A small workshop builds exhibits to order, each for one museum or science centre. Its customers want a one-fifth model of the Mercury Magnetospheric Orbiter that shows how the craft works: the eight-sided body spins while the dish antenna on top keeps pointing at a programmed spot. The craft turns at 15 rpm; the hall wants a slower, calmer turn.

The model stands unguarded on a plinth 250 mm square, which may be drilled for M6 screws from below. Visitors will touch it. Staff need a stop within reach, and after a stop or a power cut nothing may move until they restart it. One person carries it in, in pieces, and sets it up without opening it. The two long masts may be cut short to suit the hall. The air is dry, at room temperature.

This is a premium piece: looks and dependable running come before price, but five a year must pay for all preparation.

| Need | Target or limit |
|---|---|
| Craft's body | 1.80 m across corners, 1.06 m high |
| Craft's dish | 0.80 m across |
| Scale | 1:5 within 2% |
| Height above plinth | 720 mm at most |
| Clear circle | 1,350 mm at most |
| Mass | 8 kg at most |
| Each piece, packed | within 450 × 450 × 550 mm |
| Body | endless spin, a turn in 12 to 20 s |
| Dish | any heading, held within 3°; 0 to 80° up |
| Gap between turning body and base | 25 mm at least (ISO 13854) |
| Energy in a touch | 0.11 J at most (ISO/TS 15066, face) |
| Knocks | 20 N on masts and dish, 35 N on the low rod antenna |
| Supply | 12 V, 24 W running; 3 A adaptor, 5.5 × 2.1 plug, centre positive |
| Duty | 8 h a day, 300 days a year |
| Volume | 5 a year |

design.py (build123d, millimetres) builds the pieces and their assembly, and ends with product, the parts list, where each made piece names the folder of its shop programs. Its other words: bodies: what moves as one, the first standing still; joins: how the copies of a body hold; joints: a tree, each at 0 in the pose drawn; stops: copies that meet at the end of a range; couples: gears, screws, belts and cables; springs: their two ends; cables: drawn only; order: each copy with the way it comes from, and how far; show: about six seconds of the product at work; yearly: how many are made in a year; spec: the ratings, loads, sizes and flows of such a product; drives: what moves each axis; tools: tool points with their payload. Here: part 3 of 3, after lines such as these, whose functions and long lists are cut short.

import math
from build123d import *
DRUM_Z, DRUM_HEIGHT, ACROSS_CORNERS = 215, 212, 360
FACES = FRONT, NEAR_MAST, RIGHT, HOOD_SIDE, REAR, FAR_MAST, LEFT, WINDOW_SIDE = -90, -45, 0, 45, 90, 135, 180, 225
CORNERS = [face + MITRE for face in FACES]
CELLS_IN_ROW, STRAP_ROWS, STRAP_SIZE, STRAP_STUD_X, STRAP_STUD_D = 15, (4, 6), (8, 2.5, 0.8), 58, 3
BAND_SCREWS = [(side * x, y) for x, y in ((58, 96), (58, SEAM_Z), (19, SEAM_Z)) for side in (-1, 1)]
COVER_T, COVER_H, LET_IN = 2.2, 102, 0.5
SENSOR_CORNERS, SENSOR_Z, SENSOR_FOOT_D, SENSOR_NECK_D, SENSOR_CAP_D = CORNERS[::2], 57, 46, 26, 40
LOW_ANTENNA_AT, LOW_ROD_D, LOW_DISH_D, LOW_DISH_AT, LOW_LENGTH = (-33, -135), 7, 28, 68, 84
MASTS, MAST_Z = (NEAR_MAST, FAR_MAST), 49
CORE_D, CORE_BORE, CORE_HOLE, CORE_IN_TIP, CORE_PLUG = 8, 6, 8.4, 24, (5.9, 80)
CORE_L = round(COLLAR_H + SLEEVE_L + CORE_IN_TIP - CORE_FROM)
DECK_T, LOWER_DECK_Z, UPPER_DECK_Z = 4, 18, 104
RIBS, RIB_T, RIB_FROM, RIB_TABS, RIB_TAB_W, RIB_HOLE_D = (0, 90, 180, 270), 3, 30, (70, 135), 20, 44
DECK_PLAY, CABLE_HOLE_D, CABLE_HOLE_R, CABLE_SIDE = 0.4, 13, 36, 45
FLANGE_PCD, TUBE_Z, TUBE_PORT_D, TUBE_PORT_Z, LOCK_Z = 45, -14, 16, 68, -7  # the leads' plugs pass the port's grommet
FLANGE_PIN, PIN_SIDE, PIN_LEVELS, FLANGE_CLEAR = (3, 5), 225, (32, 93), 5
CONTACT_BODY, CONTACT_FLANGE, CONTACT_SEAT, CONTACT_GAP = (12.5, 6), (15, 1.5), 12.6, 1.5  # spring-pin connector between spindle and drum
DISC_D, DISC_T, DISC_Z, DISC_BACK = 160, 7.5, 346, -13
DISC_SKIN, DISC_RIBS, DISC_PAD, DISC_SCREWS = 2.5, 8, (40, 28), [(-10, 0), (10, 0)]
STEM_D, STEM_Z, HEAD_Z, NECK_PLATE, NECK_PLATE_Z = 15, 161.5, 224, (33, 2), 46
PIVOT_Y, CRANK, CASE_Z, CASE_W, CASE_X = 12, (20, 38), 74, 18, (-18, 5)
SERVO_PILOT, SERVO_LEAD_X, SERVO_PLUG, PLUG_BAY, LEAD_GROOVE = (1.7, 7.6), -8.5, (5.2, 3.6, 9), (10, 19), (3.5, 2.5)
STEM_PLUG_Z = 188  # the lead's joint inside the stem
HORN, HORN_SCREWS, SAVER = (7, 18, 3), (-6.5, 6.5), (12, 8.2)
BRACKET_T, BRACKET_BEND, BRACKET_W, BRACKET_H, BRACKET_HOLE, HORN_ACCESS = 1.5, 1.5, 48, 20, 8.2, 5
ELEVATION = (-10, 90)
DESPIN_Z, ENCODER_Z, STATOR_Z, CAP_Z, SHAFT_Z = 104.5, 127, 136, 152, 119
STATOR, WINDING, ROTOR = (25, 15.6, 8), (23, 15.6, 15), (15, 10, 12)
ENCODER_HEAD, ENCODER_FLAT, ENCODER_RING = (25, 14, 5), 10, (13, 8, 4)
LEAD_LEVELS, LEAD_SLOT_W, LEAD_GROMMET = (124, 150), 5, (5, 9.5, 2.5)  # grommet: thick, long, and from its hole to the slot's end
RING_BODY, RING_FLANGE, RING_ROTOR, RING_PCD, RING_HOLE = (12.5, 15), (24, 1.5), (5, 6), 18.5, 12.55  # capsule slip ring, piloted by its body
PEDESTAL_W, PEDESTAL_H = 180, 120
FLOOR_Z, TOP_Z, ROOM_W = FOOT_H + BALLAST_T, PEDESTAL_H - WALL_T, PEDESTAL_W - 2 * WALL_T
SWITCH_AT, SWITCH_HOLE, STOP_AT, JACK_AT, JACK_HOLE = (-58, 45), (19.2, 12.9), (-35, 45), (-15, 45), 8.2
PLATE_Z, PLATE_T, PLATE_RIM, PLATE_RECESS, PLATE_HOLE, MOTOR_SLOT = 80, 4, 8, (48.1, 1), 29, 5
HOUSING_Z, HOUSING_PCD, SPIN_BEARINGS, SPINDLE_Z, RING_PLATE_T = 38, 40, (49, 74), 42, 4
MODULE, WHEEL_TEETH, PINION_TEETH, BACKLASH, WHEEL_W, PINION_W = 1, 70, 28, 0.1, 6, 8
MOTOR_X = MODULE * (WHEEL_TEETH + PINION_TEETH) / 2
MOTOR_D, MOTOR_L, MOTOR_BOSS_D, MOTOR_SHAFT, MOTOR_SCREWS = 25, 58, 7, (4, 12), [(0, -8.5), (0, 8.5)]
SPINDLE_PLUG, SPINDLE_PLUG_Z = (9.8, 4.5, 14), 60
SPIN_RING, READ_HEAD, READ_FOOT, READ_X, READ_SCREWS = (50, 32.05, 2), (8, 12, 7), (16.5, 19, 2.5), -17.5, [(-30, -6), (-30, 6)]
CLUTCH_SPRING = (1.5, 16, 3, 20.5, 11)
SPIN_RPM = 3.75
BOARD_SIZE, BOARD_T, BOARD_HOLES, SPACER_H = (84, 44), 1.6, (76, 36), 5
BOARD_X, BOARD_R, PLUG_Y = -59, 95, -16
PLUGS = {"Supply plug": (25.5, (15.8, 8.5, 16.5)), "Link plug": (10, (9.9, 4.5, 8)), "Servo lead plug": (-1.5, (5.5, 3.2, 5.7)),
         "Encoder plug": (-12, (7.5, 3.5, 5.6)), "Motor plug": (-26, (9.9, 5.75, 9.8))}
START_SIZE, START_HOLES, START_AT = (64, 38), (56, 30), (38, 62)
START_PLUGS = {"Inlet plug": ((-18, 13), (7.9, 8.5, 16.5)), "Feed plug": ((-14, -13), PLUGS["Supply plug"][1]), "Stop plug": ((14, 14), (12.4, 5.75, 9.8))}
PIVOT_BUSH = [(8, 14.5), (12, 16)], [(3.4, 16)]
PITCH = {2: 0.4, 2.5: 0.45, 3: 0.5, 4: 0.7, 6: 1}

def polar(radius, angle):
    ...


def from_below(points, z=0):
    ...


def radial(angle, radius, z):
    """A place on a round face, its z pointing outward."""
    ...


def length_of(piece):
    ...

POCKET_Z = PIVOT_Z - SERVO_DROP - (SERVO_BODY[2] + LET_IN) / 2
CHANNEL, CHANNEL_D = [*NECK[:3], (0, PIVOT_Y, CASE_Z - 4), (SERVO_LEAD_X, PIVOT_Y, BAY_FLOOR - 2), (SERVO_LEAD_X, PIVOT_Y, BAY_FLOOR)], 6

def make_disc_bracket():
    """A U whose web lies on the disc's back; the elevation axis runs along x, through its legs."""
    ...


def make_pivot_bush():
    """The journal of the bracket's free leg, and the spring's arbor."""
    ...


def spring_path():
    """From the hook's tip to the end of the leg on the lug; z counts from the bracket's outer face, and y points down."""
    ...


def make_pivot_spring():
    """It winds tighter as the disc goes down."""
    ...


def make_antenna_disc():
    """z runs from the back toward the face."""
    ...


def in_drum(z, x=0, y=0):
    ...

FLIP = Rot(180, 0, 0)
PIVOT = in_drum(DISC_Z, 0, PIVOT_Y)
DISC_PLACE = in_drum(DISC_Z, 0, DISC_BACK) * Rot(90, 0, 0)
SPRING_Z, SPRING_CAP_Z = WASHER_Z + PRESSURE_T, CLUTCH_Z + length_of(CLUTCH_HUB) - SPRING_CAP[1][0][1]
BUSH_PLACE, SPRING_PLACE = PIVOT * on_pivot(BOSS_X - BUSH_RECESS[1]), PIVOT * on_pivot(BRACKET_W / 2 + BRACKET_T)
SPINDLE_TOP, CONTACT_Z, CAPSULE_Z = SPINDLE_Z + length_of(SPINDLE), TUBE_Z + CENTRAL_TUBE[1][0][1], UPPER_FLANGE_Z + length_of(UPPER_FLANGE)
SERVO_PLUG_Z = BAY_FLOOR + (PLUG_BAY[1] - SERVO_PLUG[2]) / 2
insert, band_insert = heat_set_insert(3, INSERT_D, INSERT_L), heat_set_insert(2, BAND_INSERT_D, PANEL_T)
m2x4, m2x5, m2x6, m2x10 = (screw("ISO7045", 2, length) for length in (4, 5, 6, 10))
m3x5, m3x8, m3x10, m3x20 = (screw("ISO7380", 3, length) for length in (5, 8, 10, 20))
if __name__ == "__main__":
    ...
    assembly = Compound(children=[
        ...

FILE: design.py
        BUSH_PLACE * insert,  # Pivot insert-1
        BUSH_PLACE * make_pivot_bush(),  # Pivot bush-1
        SPRING_PLACE * make_pivot_spring(),  # Pivot spring-1
        BUSH_PLACE * Pos(0, 0, length_of(PIVOT_BUSH)) * m3x20,  # Pivot screw-1
        DISC_PLACE * FLIP * make_disc_bracket(),  # Disc bracket-1
        *[PIVOT * Pos(0, y) * radial(0, BRACKET_W / 2 + BRACKET_T, 0) * m2x4 for y in HORN_SCREWS],  # Horn screw
        DISC_PLACE * make_antenna_disc(),  # Antenna disc-1
        *[DISC_PLACE * place * insert for place in from_below(DISC_SCREWS)],  # Disc insert
        *[DISC_PLACE * place * m3x5 for place in from_below(DISC_SCREWS, -BRACKET_T)],  # Disc screw
    ])


# ---------------------------------------------------------------- Product
def made(material, finish, **more):
    return {"material": material, "finish": finish, **more}


def bought(name, **more):
    return {"bought": name, **more}


def thread(d, start, end):
    return {"male": False, "d": d, "pitch": PITCH[d], "from": start, "to": end}


def each(name, numbers):
    return [f"{name}-{k}" for k in (range(1, numbers + 1) if isinstance(numbers, int) else numbers)]


def one(*names):
    return [f"{name}-1" for name in names]


ALUMINIUM, BLACK, MIRROR, WHITE = "aluminium 6061-T6", "#141414 plastic", "#b3b5bb plastic", "#e2e2e0 paint"
GEARMOTOR = "25 mm DC gear motor 12 V 499:1 11 rpm, stall 1.1 A"
DESPIN_MOTOR = "frameless brushless motor 25 x 15, 12 V, 0.02 N m at 0.4 A, stall 0.04 N m at 0.8 A"
ENCODER = "absolute magnetic ring encoder, hollow shaft, 8 mm bore, 12 bit SSI, 5 V"
SLIP_RING = "capsule slip ring 12.5 mm, 6 ways, 2 A"
SERVO = "metal-geared coreless micro servo with a contactless magnetic position sensor, 5 V 0.7 A, 0.18 N m, with a self-centring servo saver horn that gives at 0.2 N m"

MADE = {
    "Ballast plate": made("mild steel S235", "zinc steel"),
    **{name: made("acrylic", BLACK) for name in ("Pedestal wall", "Side wall", "Rear wall", "Pedestal top")},
    **{name: made(ALUMINIUM, "aluminium") for name in ("Corner block", "Pillar", "Drive plate", "Spindle housing", "Bearing spacer", "Spin wheel", "Spring cap", "Slip ring plate",
                                                       "Central tube", "Lower flange", "Upper flange", "Mast socket", "Core plug", "Despin housing", "Despin cap")},
    "Spindle": made("mild steel S235", "blackened steel"),
    **{name: made("steel C45", "blackened steel") for name in ("Despin shaft", "Antenna core")},
    "Clutch hub": made("brass C360", "brass"),
    "Pressure washer": made("stainless steel 304", "stainless steel"),
    **{name: made("spring steel", "blackened steel") for name in ("Clutch spring", "Pivot spring")},
    "Pinion": made("acetal (POM)", "white plastic"),
    "Friction washer": made("cork", "cork"),
    **{name: made("FR4", "green plastic") for name in ("Axis board", "Start board")},
    **{name: made("ABS", "#8b8e95 plastic") for name in ("Upper deck", "Lower deck", "Service cover", "Rib")},
    **{name: made("PA12", "white plastic") for name in ("Corner strip", "Spindle dog", "Shaft dog")},
    **{name: made("ABS", "#62666f plastic") for name in ("Side panel", "Mast panel")},
    "Cell field": made("ABS", "#251f35 plastic"),
    **{name: made("ABS", MIRROR) for name in ("Mirror grid", "Camera grid", "Front band", "Near mast band", "Port band", "Analyser band", "Far mast band",
                                              "Fan band", "Window band", "Port lid")},
    "Port pane": made("ABS", BLACK, folder="port_lid"),
    **{name: made("ABS", "#d4d4d4 plastic") for name in ("Hatch", "Radiator patch")},
    **{name: made("resin", WHITE) for name in ("Corner cover", "Sensor head", "Port frame", "Fan sensor")},
    "Corner strap": made("aluminium 5052-H32", "aluminium"),
    "Sun sensor": made("resin", "#303034 paint"),
    "Rear sun sensor": made("resin", WHITE, folder="sun_sensor"),
    **{name: made("resin", "#85868b paint") for name in ("Analyser hood", "Star scanner", "Stem hood")},
    "Lower antenna": made("resin", "black paint"),
    "Mast collar": made("PA12", "#47494e paint"),
    "Mast sleeve": made("PA12", "#7d7f82 paint"),
    "Tip cap": made("PA12", "#585c68 paint"),
    "Tip band": made("PA12", "#c4c6ca paint"),
    "Pivot bush": made("stainless steel 303", "stainless steel"),
    "Stem": made(ALUMINIUM, WHITE),
    "Antenna head": made("PA12", WHITE),
    "Disc bracket": made("brass C260", "brass"),
    "Antenna disc": made("PA12", "#d3bcb3 paint"),
}
BOUGHT = {
    **{name: bought(size) for size, names in {
        "ISO7380 M4x16": ["Base screw"], "ISO7380 M4x12": ["Drive plate screw", "Socket screw"], "ISO7380 M4x10": ["Flange screw"], "ISO7380 M4x6": ["Lock screw"],
        "ISO7380 M3x20": ["Pivot screw"], "ISO7380 M3x10": ["Board screw", "Ring plate screw", "Cover screw"], "ISO7380 M3x8": ["Deck screw", "Service screw"],
        "ISO7380 M3x5": ["Disc screw"], "ISO10642 M4x16": ["Block screw"], "ISO10642 M3x8": ["Motor screw"],
        "ISO4762 M4x14": ["Despin housing screw"], "ISO4762 M3x16": ["Collar screw"], "ISO4762 M3x10": ["Housing screw", "Clutch screw"], "ISO4762 M2.5x10": ["Cap screw"],
        "ISO7045 M2x10": ["Encoder screw"], "ISO7045 M2x6": ["Read head screw"], "ISO7045 M2x5": ["Slip ring screw"], "ISO7045 M2x4": ["Horn screw"],
        "ISO4026 M4x6": ["Wheel set screw", "Mast set screw"], "ISO4026 M3x6": ["Clutch set screw"], "ISO4026 M3x4": ["Stem set screw"],
        "TAPPING 2.2x9.5": ["Servo screw"], "ISO4035 M8x1": ["Jack nut"],
        "INSERT M3x4": ["Strip insert", "Deck insert", "Service insert", "Pivot insert", "Disc insert"], "INSERT M2x3": ["Band insert"],
        "BEARING 6804": ["Spin bearing outer ring", "Spin bearing inner ring"], "BEARING 688": ["Despin bearing outer ring", "Despin bearing inner ring"],
        "FOOT 20x3": ["Foot"], "SWITCH rocker": ["Power switch"], "JACK 5.5x2.1": ["Supply jack"]}.items() for name in names},
    "Band screw": bought("ISO7045 M2x4", finish="blackened steel"),
    "Circlip": bought("circlip DIN 471 20 x 1.2", finish="blackened steel", material="spring steel", grams=1.3),
    "Tube grommet": bought("push-in rubber grommet 16 x 13 x 7", finish="black rubber", material="rubber", grams=0.7),
    "Lead grommet": bought("slit slide-in rubber grommet for a 5 mm slot, 9.5 x 5", finish="black rubber", material="rubber", grams=0.3),
    "Flange pin": bought("spring pin ISO 8752 3 x 5", finish="blackened steel", material="spring steel", grams=0.2),
    "Table spacer": bought("steel spacer washer 6.4 x 18 x 2.5", finish="zinc steel", material="steel", grams=4.4),
    "Board spacer": bought("nylon spacer 6 x 3.2 x 5", finish="white plastic", material="PA6", grams=0.1),
    **{name: bought(f"{kind}, header with keyed plug", finish="white plastic", material="PA6", grams=grams) for name, (kind, grams) in {
        **dict.fromkeys(("Supply plug", "Feed plug"), ("JST VH connector, 3.96 pitch, 4 ways, 10 A", 2.4)), "Inlet plug": ("JST VH connector, 3.96 pitch, 2 ways, 10 A", 1.2),
        "Stop plug": ("JST XH connector, 2.5 pitch, 4 ways, 3 A", 0.8), "Motor plug": ("JST XH connector, 2.5 pitch, 3 ways, 3 A", 0.6),
        "Link plug": ("JST PH connector, 2 pitch, 4 ways, 2 A", 0.4), "Encoder plug": ("JST ZH connector, 1.5 pitch, 4 ways, 1 A", 0.2),
        "Servo lead plug": ("PicoBlade connector, 1.25 pitch, 3 ways, 1 A", 0.1)}.items()},
    "Servo plug": bought("JST SH wire-to-wire connector, 3 ways, 1 A, keyed plug 4 x 2.8 and socket", finish="white plastic", material="PA6", grams=0.2),
    "Spindle plug": bought("JST PH wire-to-wire connector, 4 ways, 2 A, keyed plug and socket", finish="white plastic", material="PA6", grams=0.6),
    "Spindle contact": bought("round spring-pin connector 12.5 mm, 4 ways, 2 A, target of concentric rings, with lead", finish="black plastic", material="PA6", grams=2),
    "Drum contact": bought("round spring-pin connector 12.5 mm, 4 ways, 2 A, pins of 2 mm stroke, with lead", finish="black plastic", material="PA6", grams=2),
    "Stop socket": bought("M8 panel socket, keyed, 4 ways, 4 A, for the cord of the stop, start and zero switches", finish="stainless steel", material="brass", grams=5,
                          threads=[{"male": True, "d": 8, "pitch": 1, "from": [0, 0, 0], "to": [0, 0, -9]}]),
    "Spin encoder ring": bought("magnetic ring 50 x 32 x 2 for an absolute encoder", finish="blackened steel", material="steel", grams=14),
    "Spin read head": bought("absolute magnetic encoder read head, 14 bit SSI, 5 V", finish="black plastic", grams=3),
    "Mast core": bought(f"carbon fibre tube {CORE_D} x {CORE_BORE} x {CORE_L}", finish="black plastic", material="carbon fibre", grams=16),
    "Spin motor": bought(GEARMOTOR, finish="zinc steel", grams=90, threads=[thread(3, [x, y, 0], [x, y, -6]) for x, y in MOTOR_SCREWS]),
    "Spin motor shaft": bought(GEARMOTOR, finish="stainless steel", grams=2),
    "Despin stator": bought(DESPIN_MOTOR, finish="copper", grams=24),
    "Despin rotor": bought(DESPIN_MOTOR, finish="stainless steel", grams=9),
    "Encoder head": bought(ENCODER, finish="black plastic", grams=3),
    "Encoder ring": bought(ENCODER, finish="blackened steel", grams=2),
    "Slip ring": bought(SLIP_RING, finish="black plastic", grams=6),
    "Slip ring rotor": bought(SLIP_RING, finish="black plastic", grams=2),
    "Elevation servo": bought(SERVO, finish="black plastic", grams=13),
    "Servo horn": bought(SERVO, finish="aluminium", grams=4, threads=[thread(2, [BRACKET_W / 2, y, 0], [BRACKET_W / 2 - HORN[2], y, 0]) for y in HORN_SCREWS]),
}

# The copies on each face, in the order of FACES: its panel, mirror grid, lower band and instruments.
SIDES = [
    ("Side panel-1", "Mirror grid-1", "Front band-1", ["Port frame-1", "Port lid-1", "Hatch-1"]),
    ("Mast panel-1", "Mirror grid-2", "Near mast band-1", ["Sun sensor-1"]),
    ("Side panel-2", "Mirror grid-3", "Port band-1", ["Port frame-2", "Port lid-2"]),
    ("Side panel-3", "Mirror grid-4", "Analyser band-1", ["Analyser hood-1", "Rear sun sensor-1"]),
    ("Side panel-4", "Mirror grid-5", "Port band-2", ["Port frame-4", "Port pane-1"]),
    ("Mast panel-2", "Camera grid-1", "Far mast band-1", ["Radiator patch-1"]),
    ("Side panel-5", "Mirror grid-6", "Fan band-1", ["Port frame-3", "Port lid-3", "Fan sensor-1"]),
    ("Side panel-6", "Mirror grid-7", "Window band-1", ["Port frame-5", "Port pane-2"]),
]

PANELS = [side[0] for side in SIDES]
BOARD_PLUGS = [[f"{name}-{k}" for name in PLUGS] for k in (1, 2)]
FRONT_COVER = ["Pedestal wall-1", *each("Side wall", 2)]
BAND_SCREW_COUNT = len(FACES) * len(BAND_SCREWS)

BODIES = {
    "pedestal": one("Ballast plate"),
    "pinion": one("Spin motor shaft", "Clutch hub", "Clutch set screw", "Pinion", "Pressure washer", "Clutch spring", "Spring cap", "Clutch screw") + each("Friction washer", 2),
    "drum": [
        *one("Spindle", "Spindle dog", "Spindle plug", "Spindle contact", "Circlip", "Spin wheel", "Wheel set screw", "Spin encoder ring", "Slip ring rotor",
             "Central tube", "Drum contact", "Tube grommet", "Lock screw", "Lower flange", "Upper flange",
             "Upper deck", "Lower deck", "Service cover", "Star scanner", "Lower antenna", "Antenna core", "Stem hood", "Despin housing", "Despin cap", "Despin stator", "Encoder head"),
        *[copy for panel, grid, band, fittings in SIDES for copy in (panel, grid, band, *fittings)],
        *[copy for count, names in {
            2: ["Spin bearing inner ring", "Despin bearing outer ring", "Encoder screw", "Lead grommet", "Mast socket", "Mast set screw", "Mast collar", "Mast core", "Core plug", "Mast sleeve",
                "Tip cap", "Tip band", "Flange pin"],
            3: ["Cap screw"], 4: ["Flange screw", "Deck insert", "Service insert", "Service screw", "Rib", "Sensor head", "Socket screw", "Collar screw", "Despin housing screw"],
            8: ["Deck screw", "Strip insert", "Corner strip", "Cell field", "Corner cover"], 16: ["Corner strap"],
            BAND_SCREW_COUNT: ["Band insert", "Band screw"]}.items() for name in names for copy in each(name, count)],
        "Axis board-2", *BOARD_PLUGS[1], *each("Board spacer", range(5, 9)), *each("Board screw", range(5, 9)), "Slip ring-2", *each("Slip ring screw", (4, 5, 6))],
    "stem": one("Despin shaft", "Shaft dog", "Despin rotor", "Encoder ring", "Stem", "Stem set screw", "Antenna head", "Elevation servo",
                "Pivot insert", "Pivot bush", "Pivot spring", "Pivot screw")
    + each("Despin bearing inner ring", 2) + each("Servo screw", 2) + each("Servo plug", 2) + ["Slip ring rotor-2"],
    "disc": one("Antenna disc", "Disc bracket", "Servo horn") + each("Horn screw", 2) + each("Disc insert", 2) + each("Disc screw", 2),
}

# Glue is solvent cement between like sheets, and epoxy on metal and printed pieces. Set screws and the screws of clutch, pivot and horn go in with medium threadlocker.
JOINS = [
    *[[copy, "Ballast plate-1", "glue"] for copy in each("Foot", 4) + each("Table spacer", 2)],
    *[[wall, "Pedestal top-1", "glue"] for wall in FRONT_COVER], *[[wall, "Pedestal wall-1", "glue"] for wall in each("Side wall", 2)], ["Rear wall-1", "Pedestal top-2", "glue"],
    ["Power switch-1", "Rear wall-1", "snap"],
    *[[plug, f"Axis board-{k}", "solder"] for k, plugs in enumerate(BOARD_PLUGS, 1) for plug in plugs],
    *[[plug, "Start board-1", "solder"] for plug in one(*START_PLUGS)],
    # The bearings are slip fits, held by a retaining compound of the grade that can be taken apart.
    *[[ring, seat, "glue"] for name, seats in {
        "Spin bearing outer ring": ["Spindle housing-1"] * 2, "Spin bearing inner ring": ["Spindle-1"] * 2,
        "Despin bearing outer ring": one("Despin housing", "Despin cap"), "Despin bearing inner ring": ["Despin shaft-1"] * 2}.items() for ring, seat in zip(each(name, 2), seats)],
    ["Circlip-1", "Spindle-1", "snap"],
    ["Spindle dog-1", "Slip ring rotor-1", "glue"], ["Shaft dog-1", "Slip ring rotor-2", "glue"],
    ["Spindle contact-1", "Spindle-1", "glue"], ["Drum contact-1", "Central tube-1", "glue"], ["Spin encoder ring-1", "Spin wheel-1", "glue"],
    *[[f"Flange pin-{k}", flange, "press"] for k, flange in enumerate(one("Lower flange", "Upper flange"), 1)],
    ["Servo plug-1", "Antenna head-1", "glue"],  # by double-sided tape
    ["Despin stator-1", "Despin housing-1", "glue"], ["Despin rotor-1", "Despin shaft-1", "glue"], ["Encoder ring-1", "Despin shaft-1", "glue"],
    ["Lower flange-1", "Central tube-1", "glue"], ["Upper flange-1", "Central tube-1", "glue"], ["Antenna head-1", "Stem-1", "glue"],
    *[[copy, "Upper deck-1", "glue"] for copy in each("Rib", 4) + each("Corner strip", 8) + PANELS + one("Stem hood")],
    *[[f"Rib-{k}", PANELS[FACES.index(turn if turn in FACES else turn - 360)], "glue"] for k, turn in enumerate(RIBS, 1)],
    *[[f"{name}-{k + 1}", PANELS[(k + step) % 8], "glue"] for name in ("Corner strip", "Corner cover") for k in range(8) for step in (0, 1)],
    *[[PANELS[k - 1], PANELS[k], "glue"] for k in range(8)],
    *[[f"Corner strap-{k + 1}", SIDES[(k // len(STRAP_ROWS) + step) % 8][1], "glue"] for k in range(16) for step in (0, 1)],
    *[join for k, (panel, grid, _, fittings) in enumerate(SIDES, 1)
      for join in ([f"Cell field-{k}", panel, "glue"], [grid, f"Cell field-{k}", "glue"], *[[fitting, panel, "glue"] for fitting in fittings])],
    *[[f"Sensor head-{k}", f"Corner cover-{2 * k - 1}", "glue"] for k in range(1, 5)],
    *[[copy, "Lower deck-1", "glue"] for copy in one("Star scanner", "Lower antenna")], ["Antenna core-1", "Lower antenna-1", "glue"],
    *[[f"{a}-{k}", f"{b}-{k}", "glue"] for k in (1, 2) for a, b in (("Core plug", "Mast core"), ("Mast sleeve", "Mast core"), ("Tip cap", "Mast core"), ("Tip cap", "Mast sleeve"), ("Tip band", "Tip cap"))],
    *[[f"Band insert-{k + 1}", PANELS[k // len(BAND_SCREWS)], "press"] for k in range(BAND_SCREW_COUNT)],
    *[[insert, "Lower deck-1", "press"] for insert in each("Service insert", 4)],
    *[[f"Strip insert-{k}", f"Corner strip-{k}", "press"] for k in range(1, 9)],
    *[[insert, "Upper deck-1", "press"] for insert in each("Deck insert", 4)],
    *[[insert, "Antenna disc-1", "press"] for insert in each("Disc insert", 2)],
    ["Pivot insert-1", "Antenna head-1", "press"],
    ["Tube grommet-1", "Central tube-1", "press"], *[[copy, "Despin housing-1", "press"] for copy in each("Lead grommet", 2)],
]

ABOVE, BELOW, AHEAD, BEHIND, RIGHTWARD, LEFTWARD = [0, 0, 1], [0, 0, -1], [0, -1, 0], [0, 1, 0], [1, 0, 0], [-1, 0, 0]


def put(copies, way=None, travel=30):
    step = {"put": [copies] if isinstance(copies, str) else copies}
    return step | {"from": way, "travel": travel} if way else step


def group(name, *steps):
    return {"group": name, "steps": list(steps)}


def outward(angle, sign=1):
    return [*polar(sign, angle), 0]


def bearing(name, k):
    return [f"{name} bearing outer ring-{k}", f"{name} bearing inner ring-{k}"]


def board_steps(k, board, plugs, way):
    numbers = range(4 * k - 3, 4 * k + 1)
    return [put(each("Board spacer", numbers), way), group(f"board {k}", put(board), put(plugs, way)), put(f"@board {k}", way, 90), put(each("Board screw", numbers), way)]


def side_steps(k):
    (panel, grid, band, fittings), way = SIDES[k], outward(FACES[k])
    numbers = range(len(BAND_SCREWS) * k + 1, len(BAND_SCREWS) * (k + 1) + 1)
    return [group(f"side {k + 1}", put(panel), put(each("Band insert", numbers), way), *[put(copy, way) for copy in (f"Cell field-{k + 1}", grid, band)],
                  put(each("Band screw", numbers), way), *[put(copy, way) for copy in fittings]),
            put(f"@side {k + 1}", way)]


def mast_steps(n):
    way = outward(MASTS[n - 1])
    return [put(f"Mast collar-{n}", way), put(each("Collar screw", (2 * n - 1, 2 * n)), way, 45),
            group(f"mast {n}", put(f"Mast core-{n}"), put(f"Core plug-{n}", outward(MASTS[n - 1], -1), 85),
                  put(f"Mast sleeve-{n}", way, 410), put(f"Tip cap-{n}", way), put(f"Tip band-{n}", way, 45)),
            put(f"@mast {n}", way, 90), put(f"Mast set screw-{n}", BELOW, 50)]


ORDER = [
    put("Ballast plate-1"), put(each("Corner block", 4), ABOVE), put(each("Block screw", 4), BELOW), put(each("Pillar", 4), ABOVE), put(each("Base screw", 4), BELOW),
    put(each("Foot", 4) + each("Table spacer", 2), BELOW), *board_steps(1, "Axis board-1", BOARD_PLUGS[0], ABOVE), *board_steps(3, "Start board-1", one(*START_PLUGS), ABOVE),
    group("spin drive",
          put("Spindle housing-1"), put(bearing("Spin", 1), ABOVE, 40), put("Bearing spacer-1", ABOVE), put(bearing("Spin", 2), ABOVE),
          put("Drive plate-1", ABOVE), put(each("Housing screw", 4), ABOVE), put(one("Spin motor", "Spin motor shaft"), BELOW, 60), put(each("Motor screw", 2), ABOVE),
          put("Spin read head-1", ABOVE), put(each("Read head screw", 2), ABOVE),
          group("spindle", put("Spindle-1"), put("Spindle contact-1", ABOVE), put("Spin wheel-1", BELOW, 65), put("Wheel set screw-1", BEHIND), put("Spin encoder ring-1", BELOW, 60)),
          put("@spindle", ABOVE, 60), put("Circlip-1", BELOW), put("Clutch hub-1", ABOVE), put("Clutch set screw-1", RIGHTWARD),
          *[put(copy, ABOVE) for copy in ("Friction washer-1", "Pinion-1", "Friction washer-2", "Pressure washer-1", "Clutch spring-1", "Spring cap-1", "Clutch screw-1")],
          # The slip ring is plugged to the spindle's lead, which hangs out of the bore; the joint is then pushed up into it.
          # Its pilot enters first, and the spindle is turned until its slot stands over the dog's keys.
          group("lower slip ring", put("Slip ring plate-1"), put(one("Slip ring", "Slip ring rotor"), ABOVE), put(each("Slip ring screw", 3), ABOVE), put("Spindle dog-1", ABOVE)),
          put("Spindle plug-1", BELOW, 45), put("@lower slip ring", BELOW, 40), put(each("Ring plate screw", 4), BELOW)),
    put("@spin drive", ABOVE, 80), put(each("Drive plate screw", 4), ABOVE),
    group("rear cover", put("Pedestal top-2"), put("Rear wall-1", BELOW), put(one("Power switch", "Supply jack", "Stop socket"), BEHIND), put(each("Jack nut", 2), AHEAD)),
    put("@rear cover", BEHIND, 110), put(each("Cover screw", (5, 6)), BEHIND), put(each("Cover screw", (2, 4)), ABOVE),
    group("front cover", put("Pedestal top-1"), *[put(wall, BELOW) for wall in FRONT_COVER]),
    put("@front cover", AHEAD, 200), put(each("Cover screw", (1, 3)), ABOVE),
    group("craft",
          # Both leads are led out of the tube's port while its top is open.
          put("Central tube-1"), put("Drum contact-1", BELOW, 80), put("Tube grommet-1", outward(CABLE_SIDE)),
          put("Lower flange-1", BELOW, 60), put("Upper flange-1", ABOVE), put(each("Flange pin", 2), outward(PIN_SIDE)),
          put(["Slip ring-2", "Slip ring rotor-2"], ABOVE), put(each("Slip ring screw", (4, 5, 6)), ABOVE), put("Shaft dog-1", ABOVE),
          group("upper deck", put("Upper deck-1"), put(each("Deck insert", 4), BELOW)), put("@upper deck", ABOVE),
          group("despin drive",
                put("Despin housing-1"), put(bearing("Despin", 1), ABOVE, 35), put("Despin stator-1", ABOVE), put("Lead grommet-2", ABOVE),
                group("despin shaft", put("Despin shaft-1"), put("Despin rotor-1", ABOVE, 55)), put("@despin shaft", ABOVE, 50),
                group("despin cap", put("Despin cap-1"), put(bearing("Despin", 2), BELOW)), put("@despin cap", ABOVE, 40), put(each("Cap screw", 3), ABOVE),
                put(one("Encoder head", "Encoder ring"), BELOW), put(each("Encoder screw", 2), BELOW), put("Lead grommet-1", BELOW)),
          # The slip ring's lead is threaded up the shaft while the drive is held clear. The pilot enters first; the shaft is then turned until its slot takes the dog's keys.
          put("@despin drive", ABOVE), put(each("Despin housing screw", 4), ABOVE, 80),
          put(each("Rib", 4), BELOW), put(each("Corner strip", 8), BELOW), put(each("Strip insert", 8), BELOW), *board_steps(2, "Axis board-2", BOARD_PLUGS[1], BELOW),
          # The stem has a lead of its own, which is drawn out of its foot to meet the slip ring's plug above the shaft.
          group("stem", put("Stem-1"), put("Antenna head-1", ABOVE), put("Pivot insert-1", LEFTWARD),
                put(one("Elevation servo", "Servo horn"), RIGHTWARD), put(each("Servo screw", 2), RIGHTWARD), put("Servo plug-1", BEHIND), put("Servo plug-2", BELOW, 45)),
          put("@stem", ABOVE), put("Stem set screw-1", BEHIND),
          {"put": ["Stem hood-1"], "path": [[0, 0, 60], [-4, 0, 0], [0, 0, 210]]},  # aside, past the spring's lug
          *[step for k in range(8) for step in side_steps(k)],
          *[put([f"Corner cover-{k}", *each("Corner strap", (2 * k - 1, 2 * k))], outward(corner)) for k, corner in enumerate(CORNERS, 1)],
          *[put(f"Sensor head-{k}", outward(corner)) for k, corner in enumerate(SENSOR_CORNERS, 1)],
          group("lower deck", put("Lower deck-1"), put(each("Service insert", 4), BELOW), put(each("Mast socket", 2), ABOVE), put(each("Socket screw", 4), BELOW),
                put(one("Star scanner", "Lower antenna"), BELOW), put("Antenna core-1", BELOW, 110)),
          put("@lower deck", BELOW, 80), put(each("Flange screw", 4) + each("Deck screw", 8), BELOW, 40), put("Service cover-1", BELOW), put(each("Service screw", 4), BELOW),
          *mast_steps(1), *mast_steps(2),
          group("disc", put("Antenna disc-1"), put(each("Disc insert", 2), BEHIND), put("Disc bracket-1", BEHIND), put(each("Disc screw", 2), BEHIND, 40)),
          put("@disc", AHEAD, 50), put(each("Horn screw", 2), RIGHTWARD),
          # The spring is hooked into the bracket, and its other leg is wound on and laid against the lug.
          group("pivot", put("Pivot bush-1"), put("Pivot spring-1", RIGHTWARD)), put("@pivot", LEFTWARD), put("Pivot screw-1", LEFTWARD)),
    # No lead crosses this joint: the spring pins meet their rings as the tube seats.
    put("@craft", ABOVE, 140), put("Lock screw-1", BEHIND),
]


def lead(body, d, finish, *points, frame=Location()):
    """A cable through points (place, direction), given in that frame."""
    turn = Rot(*frame.orientation)
    return {"d": d, "finish": finish, "through": [[body, list((frame * Pos(*place)).position), list((turn * Pos(*Vector(*way).normalized())).position)] for place, way in points]}


def at_pedestal_plug(name, way, aside=0):
    x, (*_, high) = PLUGS[name]
    return (BOARD_X - PLUG_Y, x + aside, FLOOR_Z + SPACER_H + BOARD_T + high), way


def at_start_plug(name, way, aside=0):
    (x, y), (*_, high) = START_PLUGS[name]
    return (START_AT[0] + x + aside, START_AT[1] + y, FLOOR_Z + SPACER_H + BOARD_T + high), way


def at_drum_plug(name):
    x, (*_, high) = PLUGS[name]
    return (BOARD_R + PLUG_Y, x, UPPER_DECK_Z - SPACER_H - BOARD_T - high), ABOVE


def slack(radius, pitch, turns, z, start=0):
    """Points of a lead that lies coiled in a bore, from that level up; it eases into the coil and out of it over a quarter turn."""
    coil = [((*polar(radius, start + 90 * k), z + pitch * k / 4), (*polar(math.tau * radius, start + 90 * (k + 1)), pitch)) for k in range(4 * turns + 1)]
    first, last = (((*polar(radius, start + 90 * side), level + side * (radius + pitch / 3)), (*polar(0.3, start + 90 * (side + 1)), 1)) for side, level in ((-1, z), (1, z + pitch * turns)))
    return [first, *coil, last]


BAY = in_drum(0) * Rot(0, 0, CABLE_SIDE)
JACK_Y, SWITCH_Y, ROTOR_TOP = PEDESTAL_W / 2 - 13, PEDESTAL_W / 2 - 17.1, RING_FLANGE[1] + RING_ROTOR[1]
MOTOR_TAG_Z, READ_LEAD_Z = PLATE_Z - MOTOR_L - 1.5, PLATE_Z + PLATE_T + READ_FOOT[2] / 2
SERVO_CORES = [(-0.9, "black plastic"), (0, "red plastic"), (0.9, "orange plastic")]

# Rails: 12 V 3 A from an outside adaptor, through the jack and the power switch to the inlet plug and 2.5 A fuse of the start board. Two rails leave its feed plug for the
#   supply plug of the pedestal's board: logic, 12 V 0.2 A, always live, and drive, 12 V 2.3 A, through one pole of the relay (8 A).
#   Both go on, through link fuses of 0.5 and 1.5 A, with the return and a one-wire serial line: link plug, lower slip ring (two ways each for drive and return),
#   spindle's plug, spring-pin connector, link plug of the drum's board. Each board makes 5 V 0.5 A from logic for controller and encoder, and 5 V 1 A from drive for the servo.
# Stop, start and zero: a latching button and two sprung key switches in a bought box outside the masts' sweep, on a 2 m cord to the stop socket and stop plug; like the adaptor it is left out.
#   The cord's four cores are 12 V to stop and zero, the link from stop to start, the coil's lead and zero's signal.
#   The latching stop button (opens) lies in series with the relay's coil, and the start key (closes) across the relay's second pole, which holds it in.
#   A stop, a pulled cord or a loss of supply drops the relay and cuts all three drives; only the start key brings it back. The controllers stay alive and sense the drive rail.
# Spin motor, 1.1 A at stall: two half bridges (1 A, 1.6 A peak) of the pedestal's board, motor plug. The read head under the spin wheel: encoder plug.
#   It reads the drum itself, after the clutch: the despin follows the true angle, and a drum that is held stops the motor. Starts and stops take 2 s.
# Despin motor, 0.8 A: three half bridges of the drum's board, motor plug; its ring encoder, which also commutates it: encoder plug.
#   Both encoders are absolute. Zero is taken only while the drives are cut, with the disc turned to the front; it reaches the drum's board by the link, and each start finds that heading.
# Elevation servo, 0.7 A: servo lead plug of the drum's board, through the upper slip ring, the shaft, and the plugs in stem and head. No axis has a brake.
#   In service it tilts the disc once a minute.
# Every lead has its plugs before it goes in. Across corners the link plugs are 10.8, for bores of 12 and more, and the servo's small plug 4.9, for the shaft's 5.3.
CABLES = [
    lead("pedestal", 1.6, "red plastic", ((JACK_AT[0] - 1.5, JACK_Y, JACK_AT[1]), AHEAD), ((-23, 69, 50), (-1, -0.4, 0.4)), ((-36, 66, 53), LEFTWARD), ((-48, 65, 49), (-1, 0, -0.4)),
         ((SWITCH_AT[0] + 3.5, SWITCH_Y, SWITCH_AT[1]), BEHIND)),
    lead("pedestal", 1.6, "red plastic", ((SWITCH_AT[0] - 3.5, SWITCH_Y, SWITCH_AT[1]), AHEAD), ((-50, 58, 54), (1, -0.2, 0.5)), ((-20, 60, 58), (1, 0.2, 0)), ((6, 70, 52), (1, 0.4, -0.6)),
         at_start_plug("Inlet plug", BELOW, -2)),
    lead("pedestal", 1.6, "black plastic", ((JACK_AT[0] + 1.5, JACK_Y, JACK_AT[1]), AHEAD), ((-6, 69.5, 45), RIGHTWARD), ((12, 68, 45), (1, 0.2, -0.1)), at_start_plug("Inlet plug", BELOW, 2)),
    lead("pedestal", 2.6, "grey plastic", ((STOP_AT[0], JACK_Y, STOP_AT[1]), AHEAD), ((-21, 63, 45), RIGHTWARD), ((15, 61, 45), RIGHTWARD), ((40, 68, 43), (1, 0.6, -0.3)),
         at_start_plug("Stop plug", BELOW)),
    lead("pedestal", 3.6, "black plastic", at_start_plug("Feed plug", ABOVE), ((9, 50, 47), LEFTWARD), ((-24, 51, 47), LEFTWARD), ((-41, 38.5, 46), (-0.4, -1, -0.2)),
         at_pedestal_plug("Supply plug", BELOW)),
    lead("pedestal", 2.2, "red plastic", ((MOTOR_X, -9.5, MOTOR_TAG_Z), AHEAD), ((37, -22, MOTOR_TAG_Z), LEFTWARD), ((0, -24, 24), (-1, 0, 0.2)),
         ((-32, -25, 37), LEFTWARD), at_pedestal_plug("Motor plug", BELOW)),
    lead("pedestal", 2.2, "grey plastic", ((READ_X - READ_FOOT[0], 0, READ_LEAD_Z), LEFTWARD), ((-38, 0, READ_LEAD_Z), LEFTWARD), ((-49, -2, 74), BELOW),
         at_pedestal_plug("Encoder plug", BELOW)),
    lead("pedestal", 2.6, "black plastic", at_pedestal_plug("Link plug", ABOVE), ((-32, 7.5, 35), (1, -0.23, 0)), ((-21.5, 5, 23.5), BELOW), ((-11, 2.5, 12), (1, -0.23, 0)),
         ((0, 0, HOUSING_Z - RING_BODY[1]), ABOVE)),
    lead("drum", 2.6, "black plastic", ((0, 0, HOUSING_Z + ROTOR_TOP), ABOVE), ((0, 0, SPINDLE_PLUG_Z), ABOVE)),
    lead("drum", 2.6, "black plastic", ((0, 0, SPINDLE_PLUG_Z + SPINDLE_PLUG[2]), ABOVE), *slack(4.2, 27, 5, 97), ((0, 0, SPINDLE_TOP - CONTACT_BODY[1]), ABOVE)),
    lead("drum", 2.6, "black plastic", ((0, 0, CONTACT_Z + CONTACT_BODY[1]), ABOVE), ((12.5, 2, TUBE_PORT_Z + 1), (1, 0.1, 0)),
         ((58, 8, 68), (1, 0.1, 0.1)), at_drum_plug("Link plug"), frame=BAY),
    lead("drum", 2.2, "red plastic", ((WINDING[0] / 2, 0, LEAD_LEVELS[1]), RIGHTWARD), ((26, 0, LEAD_LEVELS[1]), RIGHTWARD), ((38, -1, 136), BELOW), ((38, -1, 100), BELOW),
         ((57, -15, 72), (1, -0.6, 0)), at_drum_plug("Motor plug"), frame=BAY),
    lead("drum", 2.2, "grey plastic", ((ENCODER_FLAT, 0, LEAD_LEVELS[0]), RIGHTWARD), ((23, 0, LEAD_LEVELS[0]), RIGHTWARD), ((34, 1.5, 113), BELOW), ((34, 1.5, 98), BELOW),
         ((58, -7, 76), (1, -0.3, 0)), at_drum_plug("Encoder plug"), frame=BAY),
    *[lead("drum", 0.8, finish, ((0, 0, CAPSULE_Z - RING_BODY[1]), BELOW), ((0, 0, 82), BELOW), ((12, -1.5, TUBE_PORT_Z + 1.5), RIGHTWARD),
           ((58, -1.5, 70), RIGHTWARD), at_drum_plug("Servo lead plug"), frame=BAY * Pos(0, aside)) for aside, finish in SERVO_CORES],
    *[lead("stem", 0.8, finish, ((aside, 0, CAPSULE_Z + ROTOR_TOP), ABOVE), ((aside, 0, STEM_PLUG_Z), ABOVE), frame=in_drum(0)) for aside, finish in SERVO_CORES],
    *[lead("stem", 0.8, finish, ((aside, 0, STEM_PLUG_Z + SERVO_PLUG[2] - HEAD_Z), ABOVE), *slack(2.6, 5, 5, -15, 120 * (k - 1)),
           *[((x + aside, y, z), way) for (x, y, z), way in (((0, 1.5, CRANK[0] + 2), (0, 0.66, 1)), ((0, PIVOT_Y, CRANK[1] + 5), ABOVE), (CHANNEL[3], (-0.25, 0, 1)),
                                                             (CHANNEL[4], (-0.25, 0, 1)), ((SERVO_LEAD_X, PIVOT_Y, SERVO_PLUG_Z), ABOVE))],
           frame=in_drum(HEAD_Z)) for k, (aside, finish) in enumerate(SERVO_CORES)],
    *[lead("stem", 0.8, finish, ((0, 0, SERVO_PLUG_Z + SERVO_PLUG[2]), ABOVE), ((0, 0, POCKET_Z + LET_IN / 2), ABOVE),
           frame=in_drum(HEAD_Z, SERVO_LEAD_X + aside, PIVOT_Y)) for aside, finish in SERVO_CORES],
]

SPIN_SPEED = SPIN_RPM * 360 / 60

product = {
    "name": "Mercury Magnetospheric Orbiter, 1:5 exhibit model",
    "yearly": 5,
    "pieces": {name: {"folder": name.lower().replace(" ", "_"), **piece} for name, piece in MADE.items()} | BOUGHT,
    "bodies": BODIES,
    "joins": JOINS,
    "joints": [
        {"name": "spin", "type": "hinge", "on": "pedestal", "moves": "drum", "at": [0, 0, SPIN_BEARINGS[1]], "axis": [0, 0, 1]},
        {"name": "spin pinion", "type": "hinge", "on": "pedestal", "moves": "pinion", "at": [MOTOR_X, 0, PLATE_Z], "axis": [0, 0, 1]},
        {"name": "despin", "type": "hinge", "on": "drum", "moves": "stem", "at": [0, 0, DRUM_Z + STATOR_Z], "axis": [0, 0, 1]},
        {"name": "elevation", "type": "hinge", "on": "stem", "moves": "disc", "at": [0, PIVOT_Y, DRUM_Z + DISC_Z], "axis": [-1, 0, 0], "range": ELEVATION},
    ],
    "stops": [{"joint": "elevation", "at": end, "between": one("Disc bracket", "Antenna head")} for end in ELEVATION],
    "springs": [{"copy": "Clutch spring-1", "from": ["pinion", [MOTOR_X, 0, SPRING_Z]], "to": ["pinion", [MOTOR_X, 0, SPRING_Z + CLUTCH_SPRING[-1]]]},
                {"copy": "Pivot spring-1", **{word: [body, list((SPRING_PLACE * Pos(spring_path() @ end)).position)] for word, body, end in (("from", "stem", 1), ("to", "disc", 0))}}],
    "couples": [{"follows": "spin pinion", "drive": "spin", "ratio": -WHEEL_TEETH / PINION_TEETH, "between": ["Pinion-1", "Spin wheel-1"]}],
    "drives": [
        {"joint": "spin", "by": one("Spin motor", "Spin motor shaft"), "rated": 0.35, "peak": 0.5, "speed": SPIN_SPEED, "brake": False},  # the clutch slips at the peak
        {"joint": "despin", "by": one("Despin stator", "Despin rotor"), "rated": 0.02, "peak": 0.04, "speed": 180, "brake": False},
        {"joint": "elevation", "by": one("Elevation servo", "Servo horn"), "rated": 0.07, "peak": 0.18, "speed": 60, "brake": False},
    ],
    "tools": [{"on": "Antenna disc-1", "at": [0, DISC_BACK - DISC_T, DRUM_Z + DISC_Z], "payload_kg": 0}],
    "cables": CABLES,
    "order": ORDER,
    "show": [{"move": {"spin": 2 * k * SPIN_SPEED, "despin": -2 * k * SPIN_SPEED, "elevation": tilt}, "seconds": 2, "steady": True} for k, tilt in enumerate((-8, 55, 0), 1)],
    "spec": {"grams": 6000, "volts": 12, "watts": 24, "mates": [["Ballast plate-1", "M6"]],
             "loads": [{"on": "Tip cap-1", "newtons": 20, "way": BELOW}, {"on": "Antenna head-1", "newtons": 20, "way": BEHIND, "at": [0, PIVOT_Y, DRUM_Z + DISC_Z]},
                       {"on": "Antenna disc-1", "newtons": 20, "way": BEHIND, "at": [0, DISC_BACK - DISC_T, DRUM_Z + DISC_Z - DISC_D / 2 + DISC_SKIN]},
                       {"on": "Antenna core-1", "newtons": 35, "way": BEHIND, "at": [*LOW_ANTENNA_AT, DRUM_Z + LOWER_DECK_Z - LOW_DISH_AT]}]},
}
